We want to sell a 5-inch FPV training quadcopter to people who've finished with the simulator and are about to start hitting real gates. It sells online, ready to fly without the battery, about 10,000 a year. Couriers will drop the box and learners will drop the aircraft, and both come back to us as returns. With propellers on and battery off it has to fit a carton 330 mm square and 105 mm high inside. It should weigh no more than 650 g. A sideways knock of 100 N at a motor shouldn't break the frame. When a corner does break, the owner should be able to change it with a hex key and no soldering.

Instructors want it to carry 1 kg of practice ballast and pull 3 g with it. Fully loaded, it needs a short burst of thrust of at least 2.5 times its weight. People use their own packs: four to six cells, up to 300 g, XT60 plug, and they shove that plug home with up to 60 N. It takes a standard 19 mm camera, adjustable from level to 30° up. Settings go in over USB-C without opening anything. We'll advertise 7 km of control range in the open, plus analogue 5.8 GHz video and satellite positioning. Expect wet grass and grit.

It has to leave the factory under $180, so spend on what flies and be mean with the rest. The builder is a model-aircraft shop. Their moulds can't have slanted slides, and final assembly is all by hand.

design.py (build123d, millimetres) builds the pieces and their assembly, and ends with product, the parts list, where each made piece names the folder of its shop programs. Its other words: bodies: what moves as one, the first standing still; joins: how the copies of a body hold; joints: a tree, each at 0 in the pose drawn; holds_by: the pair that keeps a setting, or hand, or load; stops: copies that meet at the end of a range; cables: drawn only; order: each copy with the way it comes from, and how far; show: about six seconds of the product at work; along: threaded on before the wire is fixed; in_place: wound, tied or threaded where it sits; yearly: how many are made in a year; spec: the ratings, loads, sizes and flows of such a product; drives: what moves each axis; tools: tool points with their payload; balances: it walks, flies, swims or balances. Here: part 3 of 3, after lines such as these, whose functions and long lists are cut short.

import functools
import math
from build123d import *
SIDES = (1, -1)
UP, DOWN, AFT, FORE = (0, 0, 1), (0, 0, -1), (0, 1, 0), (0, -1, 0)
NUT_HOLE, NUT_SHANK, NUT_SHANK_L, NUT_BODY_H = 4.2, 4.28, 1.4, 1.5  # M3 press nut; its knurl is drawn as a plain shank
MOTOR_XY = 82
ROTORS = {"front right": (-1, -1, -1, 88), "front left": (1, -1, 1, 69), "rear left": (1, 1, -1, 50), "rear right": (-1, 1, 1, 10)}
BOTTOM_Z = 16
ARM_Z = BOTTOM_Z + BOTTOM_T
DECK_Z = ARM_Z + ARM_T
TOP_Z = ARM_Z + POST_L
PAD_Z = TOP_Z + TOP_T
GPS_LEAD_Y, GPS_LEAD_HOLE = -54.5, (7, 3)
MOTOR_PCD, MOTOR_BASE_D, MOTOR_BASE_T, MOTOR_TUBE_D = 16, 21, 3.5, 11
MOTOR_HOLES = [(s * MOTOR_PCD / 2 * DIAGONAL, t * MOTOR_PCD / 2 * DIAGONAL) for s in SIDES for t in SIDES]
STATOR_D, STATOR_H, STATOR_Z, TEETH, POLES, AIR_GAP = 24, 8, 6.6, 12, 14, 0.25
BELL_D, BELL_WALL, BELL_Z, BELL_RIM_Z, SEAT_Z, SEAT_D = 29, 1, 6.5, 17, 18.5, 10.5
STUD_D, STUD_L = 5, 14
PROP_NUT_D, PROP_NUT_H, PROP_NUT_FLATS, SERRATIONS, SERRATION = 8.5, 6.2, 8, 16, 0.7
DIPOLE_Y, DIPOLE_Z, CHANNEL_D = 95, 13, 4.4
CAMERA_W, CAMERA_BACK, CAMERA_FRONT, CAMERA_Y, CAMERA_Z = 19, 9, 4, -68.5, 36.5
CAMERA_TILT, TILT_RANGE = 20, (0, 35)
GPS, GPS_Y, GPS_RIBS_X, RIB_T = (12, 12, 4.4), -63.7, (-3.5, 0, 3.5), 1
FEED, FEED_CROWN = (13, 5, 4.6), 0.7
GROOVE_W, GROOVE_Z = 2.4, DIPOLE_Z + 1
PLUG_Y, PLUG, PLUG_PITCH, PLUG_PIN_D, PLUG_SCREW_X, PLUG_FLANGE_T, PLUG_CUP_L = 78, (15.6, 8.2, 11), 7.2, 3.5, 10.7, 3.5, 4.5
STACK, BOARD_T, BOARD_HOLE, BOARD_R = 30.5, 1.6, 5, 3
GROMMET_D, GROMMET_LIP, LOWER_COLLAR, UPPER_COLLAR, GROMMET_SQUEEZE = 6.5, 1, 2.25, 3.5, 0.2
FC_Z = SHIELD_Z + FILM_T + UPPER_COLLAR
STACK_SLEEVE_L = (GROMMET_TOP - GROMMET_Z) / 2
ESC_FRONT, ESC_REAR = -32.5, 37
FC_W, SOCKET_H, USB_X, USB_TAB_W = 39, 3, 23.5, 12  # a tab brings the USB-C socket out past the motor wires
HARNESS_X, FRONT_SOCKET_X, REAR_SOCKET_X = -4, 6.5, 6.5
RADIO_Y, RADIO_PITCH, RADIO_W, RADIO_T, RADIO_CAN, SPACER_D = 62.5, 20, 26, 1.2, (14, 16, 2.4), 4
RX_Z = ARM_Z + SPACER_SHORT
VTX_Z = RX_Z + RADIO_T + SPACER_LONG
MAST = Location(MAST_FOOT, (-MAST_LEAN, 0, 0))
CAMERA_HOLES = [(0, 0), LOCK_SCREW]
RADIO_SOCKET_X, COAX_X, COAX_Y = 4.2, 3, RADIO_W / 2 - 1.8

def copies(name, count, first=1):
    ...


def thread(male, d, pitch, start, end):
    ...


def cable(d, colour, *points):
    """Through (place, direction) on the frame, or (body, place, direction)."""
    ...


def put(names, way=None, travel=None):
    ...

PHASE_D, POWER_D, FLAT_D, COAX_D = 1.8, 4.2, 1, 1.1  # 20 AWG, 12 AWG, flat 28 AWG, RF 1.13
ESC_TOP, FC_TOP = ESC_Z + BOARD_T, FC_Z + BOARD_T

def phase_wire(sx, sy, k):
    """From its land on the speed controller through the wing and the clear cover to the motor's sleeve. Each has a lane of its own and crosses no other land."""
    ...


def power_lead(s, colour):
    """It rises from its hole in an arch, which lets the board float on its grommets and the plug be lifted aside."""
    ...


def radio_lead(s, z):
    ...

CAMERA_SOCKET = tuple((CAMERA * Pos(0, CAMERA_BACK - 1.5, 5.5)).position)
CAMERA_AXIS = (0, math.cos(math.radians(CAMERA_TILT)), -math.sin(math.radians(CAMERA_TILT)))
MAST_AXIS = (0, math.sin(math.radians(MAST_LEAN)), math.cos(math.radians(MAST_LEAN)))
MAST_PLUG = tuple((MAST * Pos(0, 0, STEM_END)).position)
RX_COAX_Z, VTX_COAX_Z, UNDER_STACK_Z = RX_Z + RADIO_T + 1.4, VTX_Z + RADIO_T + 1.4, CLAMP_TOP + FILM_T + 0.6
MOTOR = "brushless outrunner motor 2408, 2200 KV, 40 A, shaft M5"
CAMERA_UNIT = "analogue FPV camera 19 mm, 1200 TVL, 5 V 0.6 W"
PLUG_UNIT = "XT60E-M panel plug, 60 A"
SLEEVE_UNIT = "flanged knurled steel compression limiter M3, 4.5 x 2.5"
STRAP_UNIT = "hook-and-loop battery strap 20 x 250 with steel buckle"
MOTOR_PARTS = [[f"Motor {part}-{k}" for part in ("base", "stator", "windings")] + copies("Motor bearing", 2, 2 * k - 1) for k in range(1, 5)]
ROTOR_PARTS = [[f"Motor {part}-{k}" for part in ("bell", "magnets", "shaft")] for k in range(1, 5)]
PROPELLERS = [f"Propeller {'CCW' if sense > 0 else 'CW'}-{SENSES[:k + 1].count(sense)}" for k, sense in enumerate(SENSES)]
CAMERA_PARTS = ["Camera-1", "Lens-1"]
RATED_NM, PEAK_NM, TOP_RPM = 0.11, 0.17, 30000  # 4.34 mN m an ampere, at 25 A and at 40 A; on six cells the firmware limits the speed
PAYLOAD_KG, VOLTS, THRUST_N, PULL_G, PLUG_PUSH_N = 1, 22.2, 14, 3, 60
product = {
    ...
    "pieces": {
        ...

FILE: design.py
        "Propeller nut": {"bought": "round propeller nut M5 with nylon insert and serrated foot, 8 across flats", "material": "aluminium 7075", "finish": "black anodised", "grams": 0.6,
                          "threads": [thread(False, STUD_D, 0.8, (0, 0, 0), (0, 0, PROP_NUT_H - 0.5))]},

        "Motor base": {"bought": MOTOR, "material": "aluminium 7075", "finish": "black anodised", "grams": 3.5, "threads": [thread(False, 3, 0.5, (u, v, 0), (u, v, MOTOR_BASE_T)) for u, v in MOTOR_HOLES]},
        "Motor stator": {"bought": MOTOR, "material": "silicon steel", "finish": "dark grey steel", "grams": 11},
        "Motor windings": {"bought": MOTOR, "material": "copper", "finish": "copper", "grams": 7},
        "Motor bearing": {"bought": MOTOR, "material": "steel", "finish": "steel", "grams": 1},
        "Motor bell": {"bought": MOTOR, "material": "aluminium and steel", "finish": "#2b2c30 paint", "grams": 7.5},
        "Motor magnets": {"bought": MOTOR, "material": "neodymium", "finish": "nickel", "grams": 5.3},
        "Motor shaft": {"bought": MOTOR, "material": "steel", "finish": "steel", "grams": 3.6, "threads": [thread(True, STUD_D, 0.8, (0, 0, SEAT_Z), (0, 0, SEAT_Z + STUD_L))]},
        "Camera": {"bought": CAMERA_UNIT, "material": "aluminium", "finish": "#2b2c30 paint", "grams": 8.5,
                   "threads": [thread(False, 2, 0.4, (s * CAMERA_W / 2, y, z), (s * (CAMERA_W / 2 - 4), y, z)) for s in SIDES for y, z in CAMERA_HOLES]},
        "Lens": {"bought": CAMERA_UNIT, "material": "glass", "finish": "#2a3060 glass", "grams": 0.5},
        "Video transmitter": {"bought": "5.8 GHz video transmitter 20 x 20, 800 mW, 7 to 26 V", "material": "FR4", "finish": "#1d3a6b plastic", "grams": 6},
        "Receiver": {"bought": "two-band control receiver 20 x 20, 400 and 900 MHz, 5 V 0.5 W", "material": "FR4", "finish": "#1f5a35 plastic", "grams": 5},
        "Positioning module": {"bought": "GNSS module with 12 mm patch antenna, 5 V 0.15 W", "material": "ceramic", "finish": "#b89a74 ceramic", "grams": 2.6},
        "Front dipole": {"bought": "T dipole antenna 900 MHz with coaxial lead", "material": "sleeved wire", "finish": "#232427 plastic", "grams": 3.5},
        "Rear dipole": {"bought": "shortened T dipole antenna 400 MHz, loading coils in its feed, with coaxial lead", "material": "sleeved wire", "finish": "#232427 plastic", "grams": 6},
        "Video antenna": {"bought": "5.8 GHz circular-polarised antenna with coaxial lead", "material": "ABS", "finish": "#2b2c30 plastic", "grams": 5},
        "Battery plug": {"bought": PLUG_UNIT, "material": "PA6", "finish": "black plastic", "grams": 1.5,
                         "threads": [thread(False, 2.5, 0.45, (s * PLUG_SCREW_X, 0, 0), (s * PLUG_SCREW_X, 0, -PLUG_FLANGE_T)) for s in SIDES]},
        "Plug pin": {"bought": PLUG_UNIT, "material": "brass", "finish": "gold", "grams": 1.2},
        "Capacitor": {"bought": "low-ESR electrolytic capacitor 470 uF 35 V, 10 x 16", "material": "aluminium", "finish": "black plastic", "grams": 2},
        "Strap": {"bought": STRAP_UNIT, "material": "fabric", "finish": "#3c3e42 fabric", "grams": 5},
        "Buckle": {"bought": STRAP_UNIT, "material": "steel", "finish": "chrome", "grams": 1.2},
        **{name: {"bought": f"silicone damping grommet, bore 4, for a 5 mm board hole, {GROMMET_SQUEEZE + GROMMET_LIP + BOARD_T + collar:.0f} long", "material": "silicone", "finish": "black rubber", "grams": grams}
           for name, collar, grams in (("Grommet", LOWER_COLLAR, 0.1), ("Tall grommet", UPPER_COLLAR, 0.13))},
        "Stack sleeve": {"bought": f"flanged steel grommet sleeve M3, 4 x {STACK_SLEEVE_L:.1f}", "material": "steel", "finish": "blackened steel", "grams": 0.3},
        "Leg sleeve": {"bought": "silicone sleeving 0.7 x 1.3, 7 long", "material": "silicone", "finish": "black rubber", "grams": 0.01},
        "Radio spacer": {"bought": "nylon spacer M2, 4 x 2", "material": "PA6", "finish": "black plastic", "grams": 0.02},
        "Receiver spacer": {"bought": "nylon spacer M2, 4 x 5", "material": "PA6", "finish": "black plastic", "grams": 0.05},
        "Press nut": {"bought": "knurled press nut M3 for laminate", "material": "steel", "finish": "blackened steel", "threads": [thread(False, 3, 0.5, (0, 0, -NUT_SHANK_L), (0, 0, NUT_BODY_H))]},
        **{name: {"bought": SLEEVE_UNIT, "material": "steel", "finish": "blackened steel", "grams": 0.23} for name in ("Motor sleeve", "Holder sleeve")},
        "Hood sleeve": {"bought": "knurled steel compression limiter M3, 4.5 x 1.5", "material": "steel", "finish": "blackened steel", "grams": 0.09},
        **{name: {"bought": f"{size} with thread lock", "finish": "blackened steel"} for name, size in {
            "Arm screw": "ISO7380 M3x12", "Motor screw": "ISO7380 M3x12", "Holder screw": "ISO7380 M3x12", "Post screw": "ISO7380 M3x8", "Stack screw": "ISO10642 M3x20",
            "Plug screw": "ISO4762 M2.5x6", "Camera screw": "ISO4762 M2x6", "Stack top nut": "ISO4032 M3"}.items()},
        **{name: {"bought": size, "finish": "blackened steel"} for name, size in {
            "Radio screw": "ISO4762 M2x16", "Camera washer": "ISO7089 M2", "Mast screw": "ISO4762 M2x8", "Mast nut": "ISO10511 M2",
            "Radio nut": "ISO10511 M2", "Stack nut": "ISO4035 M3", "Keeper screw": "TAPPING 2.2x6.5"}.items()},
    },
    "bodies": {
        "frame": ["Bottom plate-1"],
        **{f"{name} rotor": [*ROTOR_PARTS[k], PROPELLERS[k], f"Propeller nut-{k + 1}"] for k, name in enumerate(ROTORS)},
        "camera": CAMERA_PARTS + copies("Camera washer", 4) + copies("Camera screw", 4),
    },
    "joins": [
        *[[n, "Clamp plate-1", "press"] for n in copies("Press nut", 8)], *[[n, "Bottom plate-1", "press"] for n in copies("Press nut", 4, 9)],
        *[[n, f"Guard-{k // 4 + 1}", "press"] for k, n in enumerate(copies("Motor sleeve", 16))], *[[n, "Hood-1", "press"] for n in copies("Hood sleeve", 2)],
        *[[n, holder, "press"] for holder, first in (("Front holder-1", 1), ("Rear holder-1", 3)) for n in copies("Holder sleeve", 2, first)],
        # Wire covers, pad, insulator and positioning module sit on double-sided tape and peel off for service
        *[[f"Wire cover-{k}", f"Arm-{k}", "glue"] for k in range(1, 5)],
        ["Battery pad-1", "Top plate-1", "glue"], ["Insulator-1", "Clamp plate-1", "glue"], ["Positioning module-1", "Hood-1", "glue"],
        ["Capacitor-1", "Speed controller-1", "solder"], ["Capacitor-1", "Speed controller-1", "glue"], ["Video antenna-1", "Tail mount-1", "clamp"],
        *[[n, "Top plate-1", "tie"] for n in copies("Strap", 2)],  # looped round the plate and closed by hook and loop
    ],
    "joints": [
        *[{"name": name, "type": "hinge", "on": "frame", "moves": f"{name} rotor", "at": [x * MOTOR_XY, y * MOTOR_XY, DECK_Z + STATOR_Z], "axis": [0, 0, sense]} for name, (x, y, sense, _) in ROTORS.items()],
        {"name": "camera tilt", "type": "hinge", "on": "frame", "moves": "camera", "at": [0, CAMERA_Y, CAMERA_Z], "axis": [-1, 0, 0],
         "range": [t - CAMERA_TILT for t in TILT_RANGE], "holds_by": ["Camera washer-2", "Left cheek-1"]},
    ],
    "stops": [{"joint": "camera tilt", "at": t - CAMERA_TILT, "between": ["Camera screw-2", "Left cheek-1"]} for t in TILT_RANGE],
    "drives": [{"joint": name, "by": [f"Motor stator-{k + 1}", f"Motor magnets-{k + 1}"], "rated": RATED_NM, "peak": PEAK_NM, "speed": TOP_RPM * 6} for k, name in enumerate(ROTORS)],
    "tools": [{"on": "Bottom plate-1", "at": [0, 0, BOTTOM_Z], "payload_kg": PAYLOAD_KG}],
    "balances": True,
    # Rails. Battery, 4 to 6 cells (25.2 V at most), unfused: XT60 plug, two 12 AWG leads, speed controller with its shunt, surge clamp and capacitor.
    #   On six cells four motors at rated torque (25 A each, 60 % duty) draw 60 A, and at peak 120 A. The flight controller reads the shunt and
    # throttles back to 120 A at once and to the plug's 60 A after three seconds.
    #   10 V 0.2 A and 3.3 V 0.05 A from the speed controller's converter and regulator: gate drivers, commutation controllers, current amplifier.
    #   Battery, 0.7 A: eight-way harness to the flight controller, with the current signal and the four throttle signals.
    #   From the flight controller's converters, 9 V 0.6 A: video transmitter; 5 V 0.5 A: camera, receiver, positioning module; 3.3 V 0.2 A: processor and sensors.
    # Motors: each on its own bridge of 40 V, 1.2 milliohm transistors, by three soldered 20 AWG wires; they have no encoder and no brake.
    # Camera: three-way lead. Positioning module, receiver: four-way leads. Transmitter: five-way lead. Each antenna: one coaxial lead.
    # A flat lead is drawn as one strand of its thickness, without its plugs
    # There is no stop button: disarming or loss of link stops the motors, and unplugging the battery isolates the aircraft.
    "cables": [
        *[phase_wire(sx, sy, k) for sx, sy, _, _ in ROTORS.values() for k in range(3)],
        power_lead(1, "red"), power_lead(-1, "black"),
        cable(FLAT_D, "white", ((HARNESS_X, ESC_FRONT + 1, ESC_TOP + SOCKET_H / 2), FORE), ((HARNESS_X, ESC_FRONT - 4, (ESC_TOP + FC_TOP + SOCKET_H) / 2), UP), ((HARNESS_X, 1 - FC_W / 2, FC_TOP + SOCKET_H / 2), AFT)),
        cable(FLAT_D, "yellow", ("camera", CAMERA_SOCKET, CAMERA_AXIS), ((2, -48, 33), AFT), ((FRONT_SOCKET_X, -34, 39), (0, 1, 0.6)), ((FRONT_SOCKET_X, 1 - FC_W / 2, FC_TOP + SOCKET_H / 2), AFT)),
        cable(FLAT_D, "black", ((0, GPS_Y + GPS[1] / 2, PAD_Z + 1.6), (0, 1, -0.5)), ((0, GPS_LEAD_Y, TOP_Z + 0.5), (0, 0.3, -1)),
              ((-4, -51, 37), DOWN), ((-5, -45, 29), AFT), ((-4, -41, 37), UP), ((3, -37, 45), (1, 0.5, 0)), ((FRONT_SOCKET_X + 3, -27, FC_Z + 1), (0, 1, -0.8)),  # slack to lift the top plate
              ((FRONT_SOCKET_X, 1 - FC_W / 2, FC_Z - SOCKET_H / 2), AFT)),
        radio_lead(-1, VTX_Z), radio_lead(1, RX_Z),
        cable(COAX_D, "black", ((-1.2, RADIO_Y + COAX_Y, VTX_COAX_Z), (-1, 0.3, 0)), ((-6.5, 79, 27.5), (0, 1, -0.5)), ((-2, 84.5, 24.5), (0.7, 1, 0)), (tuple((MAST * Pos(0, 0, -26)).position), MAST_AXIS), (MAST_PLUG, MAST_AXIS)),
        cable(COAX_D, "black", ((COAX_X, RADIO_Y + COAX_Y + 1.2, RX_COAX_Z), AFT), ((2, 79.5, ARM_Z), (-0.2, 0.1, -1)), ((0, 83, GROOVE_Z - 0.1), (0, 1, -0.1)), ((0, DIPOLE_Y - FEED[1] / 2, GROOVE_Z), AFT)),
        cable(COAX_D, "black", ((-COAX_X, RADIO_Y - COAX_Y - 1.2, RX_COAX_Z), FORE), ((-7, 41, 25.5), (-0.1, -1, 0.2)), ((-7, 26, UNDER_STACK_Z), FORE), ((-4, 12, UNDER_STACK_Z), FORE), ((-4, -21, UNDER_STACK_Z), FORE),
              ((-3, -28, 26), (0.2, -1, -0.3)), ((0, -55, ARM_Z), (0, -1, -0.35)),
              ((0, -74, GROOVE_Z), FORE), ((0, FEED[1] / 2 - DIPOLE_Y, GROOVE_Z), FORE)),
    ],
    "order": [
        put("Bottom plate-1"), put(copies("Press nut", 4, 9), UP, 10),
        *[put(n, UP, 15) for n in copies("Arm", 4)],
        {"group": "clamp", "steps": [put("Clamp plate-1"), put(copies("Press nut", 8), UP, 10), put(copies("Stack screw", 4), DOWN, 25), put(copies("Stack nut", 4), UP, 25), put("Insulator-1", UP, 25)]},
        put("@clamp", UP, 15), put(copies("Arm screw", 8), DOWN, 20),
        put(copies("Post", 4, 3), UP, 15), put(copies("Post screw", 4), DOWN, 15),
        # The frame lies on its back, on its posts, until the guards are on: the braces lie in their laps by their weight, and the front one slides in past the plate's nose
        put(copies("Brace", 3), DOWN, 15), put("Front brace-1", FORE, 25),
        *[step for end, keeper, sleeves, posts in (("Front", 1, 1, 1), ("Rear", 2, 3, 7)) for step in (
            {"group": f"{end} aerial", "steps": [put(f"{end} holder-1"), put(copies("Holder sleeve", 2, sleeves), DOWN, 10), put(f"{end} dipole-1", DOWN, 10),
                                                 put(f"Keeper-{keeper}", DOWN, 10), put(copies("Keeper screw", 2, sleeves), DOWN, 10)]},
            put(copies("Post", 2, posts), UP, 15), put(f"@{end} aerial", DOWN, 15), put(copies("Holder screw", 2, sleeves), DOWN, 20))],
        *[step for k, (name, (x, _, _, _)) in enumerate(ROTORS.items()) for step in (
            {"group": f"{name} guard", "steps": [put(f"Guard-{k + 1}"), put(copies("Motor sleeve", 4, 4 * k + 1), DOWN, 20)]},
            put(f"@{name} guard", (x, 0, 0), 75), put(MOTOR_PARTS[k] + ROTOR_PARTS[k], UP, 30), put(copies("Motor screw", 4, 4 * k + 1), DOWN, 30))],
        # The receiver's three leads are plugged in before the transmitter covers it
        put(copies("Radio screw", 4), DOWN, 20), put(copies("Radio spacer", 4), UP, 15), put("Receiver-1", UP, 30),
        put(copies("Receiver spacer", 4), UP, 15), put("Video transmitter-1", UP, 30), put(copies("Radio nut", 4), UP, 15),
        # The antenna's plug is pressed on the transmitter from above, while the bay is open
        {"group": "tail", "steps": [put("Tail mount-1"), put("Mast nut-1", (-1, 0, 0), 10), put("Video antenna-1", MAST_AXIS, 20), put("Mast screw-1", (1, 0, 0), 12)]}, put("@tail", UP, 40),
        # Battery leads and capacitor are soldered on the bench. The plug comes in on its leads, sits on the tail mount and stays behind when the top plate is lifted
        {"group": "sleeved capacitor", "steps": [put("Capacitor-1"), {"put": copies("Leg sleeve", 2), "along": "Capacitor-1"}]},
        {"group": "power board", "steps": [put("Speed controller-1"), put(copies("Grommet", 4), DOWN, 10), put(copies("Stack sleeve", 4), DOWN, 10), put("@sleeved capacitor", DOWN, 10)]},
        put("@power board", UP, 35), put(["Battery plug-1", *copies("Plug pin", 2)], UP, 25), put(copies("Wire cover", 4), UP, 15),
        # The shields go over the soldered phase joints
        put(copies("Phase shield", 2), UP, 20),
        {"group": "control board", "steps": [put("Flight controller-1"), put(copies("Tall grommet", 4), UP, 10), put(copies("Stack sleeve", 4, 5), UP, 10)]}, put("@control board", UP, 20),
        put(copies("Stack top nut", 4), UP, 15),
        {"group": "nose", "steps": [put(CAMERA_PARTS), put("Left cheek-1", (1, 0, 0), 20), put("Right cheek-1", (-1, 0, 0), 20),
                                    *[put(copies(n, 2, k), (s, 0, 0), 12) for s, k in ((1, 1), (-1, 3)) for n in ("Camera washer", "Camera screw")]]}, put("@nose", UP, 40),
        put(["Left cover-1", "Right cover-1"], UP, 35),
        {"group": "hood", "steps": [put("Hood-1"), put(copies("Hood sleeve", 2), UP, 10), put("Positioning module-1", DOWN, 15)]},
        {"group": "lid", "steps": [put("Top plate-1"), put("@hood", FORE, 40), put("Battery pad-1", UP, 10),
                                   *[{"put": [f"Strap-{k}", f"Buckle-{k}"], "in_place": "threaded"} for k in (1, 2)]]}, put("@lid", UP, 30),
        put(copies("Plug screw", 2), UP, 10), put(copies("Post screw", 8, 5), UP, 15),
        put(PROPELLERS, UP, 20), put(copies("Propeller nut", 4), UP, 15),
    ],
    "show": [
        {"move": {"camera tilt": TILT_RANGE[0] - CAMERA_TILT}, "seconds": 0.7}, {"move": {"camera tilt": TILT_RANGE[1] - CAMERA_TILT}, "seconds": 0.8},
        {"move": {name: 360 for name in ROTORS}, "seconds": 1.5}, {"move": {name: 3600 for name in ROTORS}, "seconds": 3, "steady": True},
    ],
    "spec": {"grams": 530, "volts": VOLTS, "loads": [
        {"on": "Bottom plate-1", "newtons": 10 * PAYLOAD_KG * PULL_G, "way": list(DOWN), "at": [0, 0, BOTTOM_Z]},
        {"on": "Arm-1", "newtons": THRUST_N, "way": list(UP), "at": [-MOTOR_XY, -MOTOR_XY, DECK_Z]},
        {"on": "Battery plug-1", "newtons": PLUG_PUSH_N, "way": list(DOWN), "at": [0, PLUG_Y, TOP_Z]},
    ]},
}
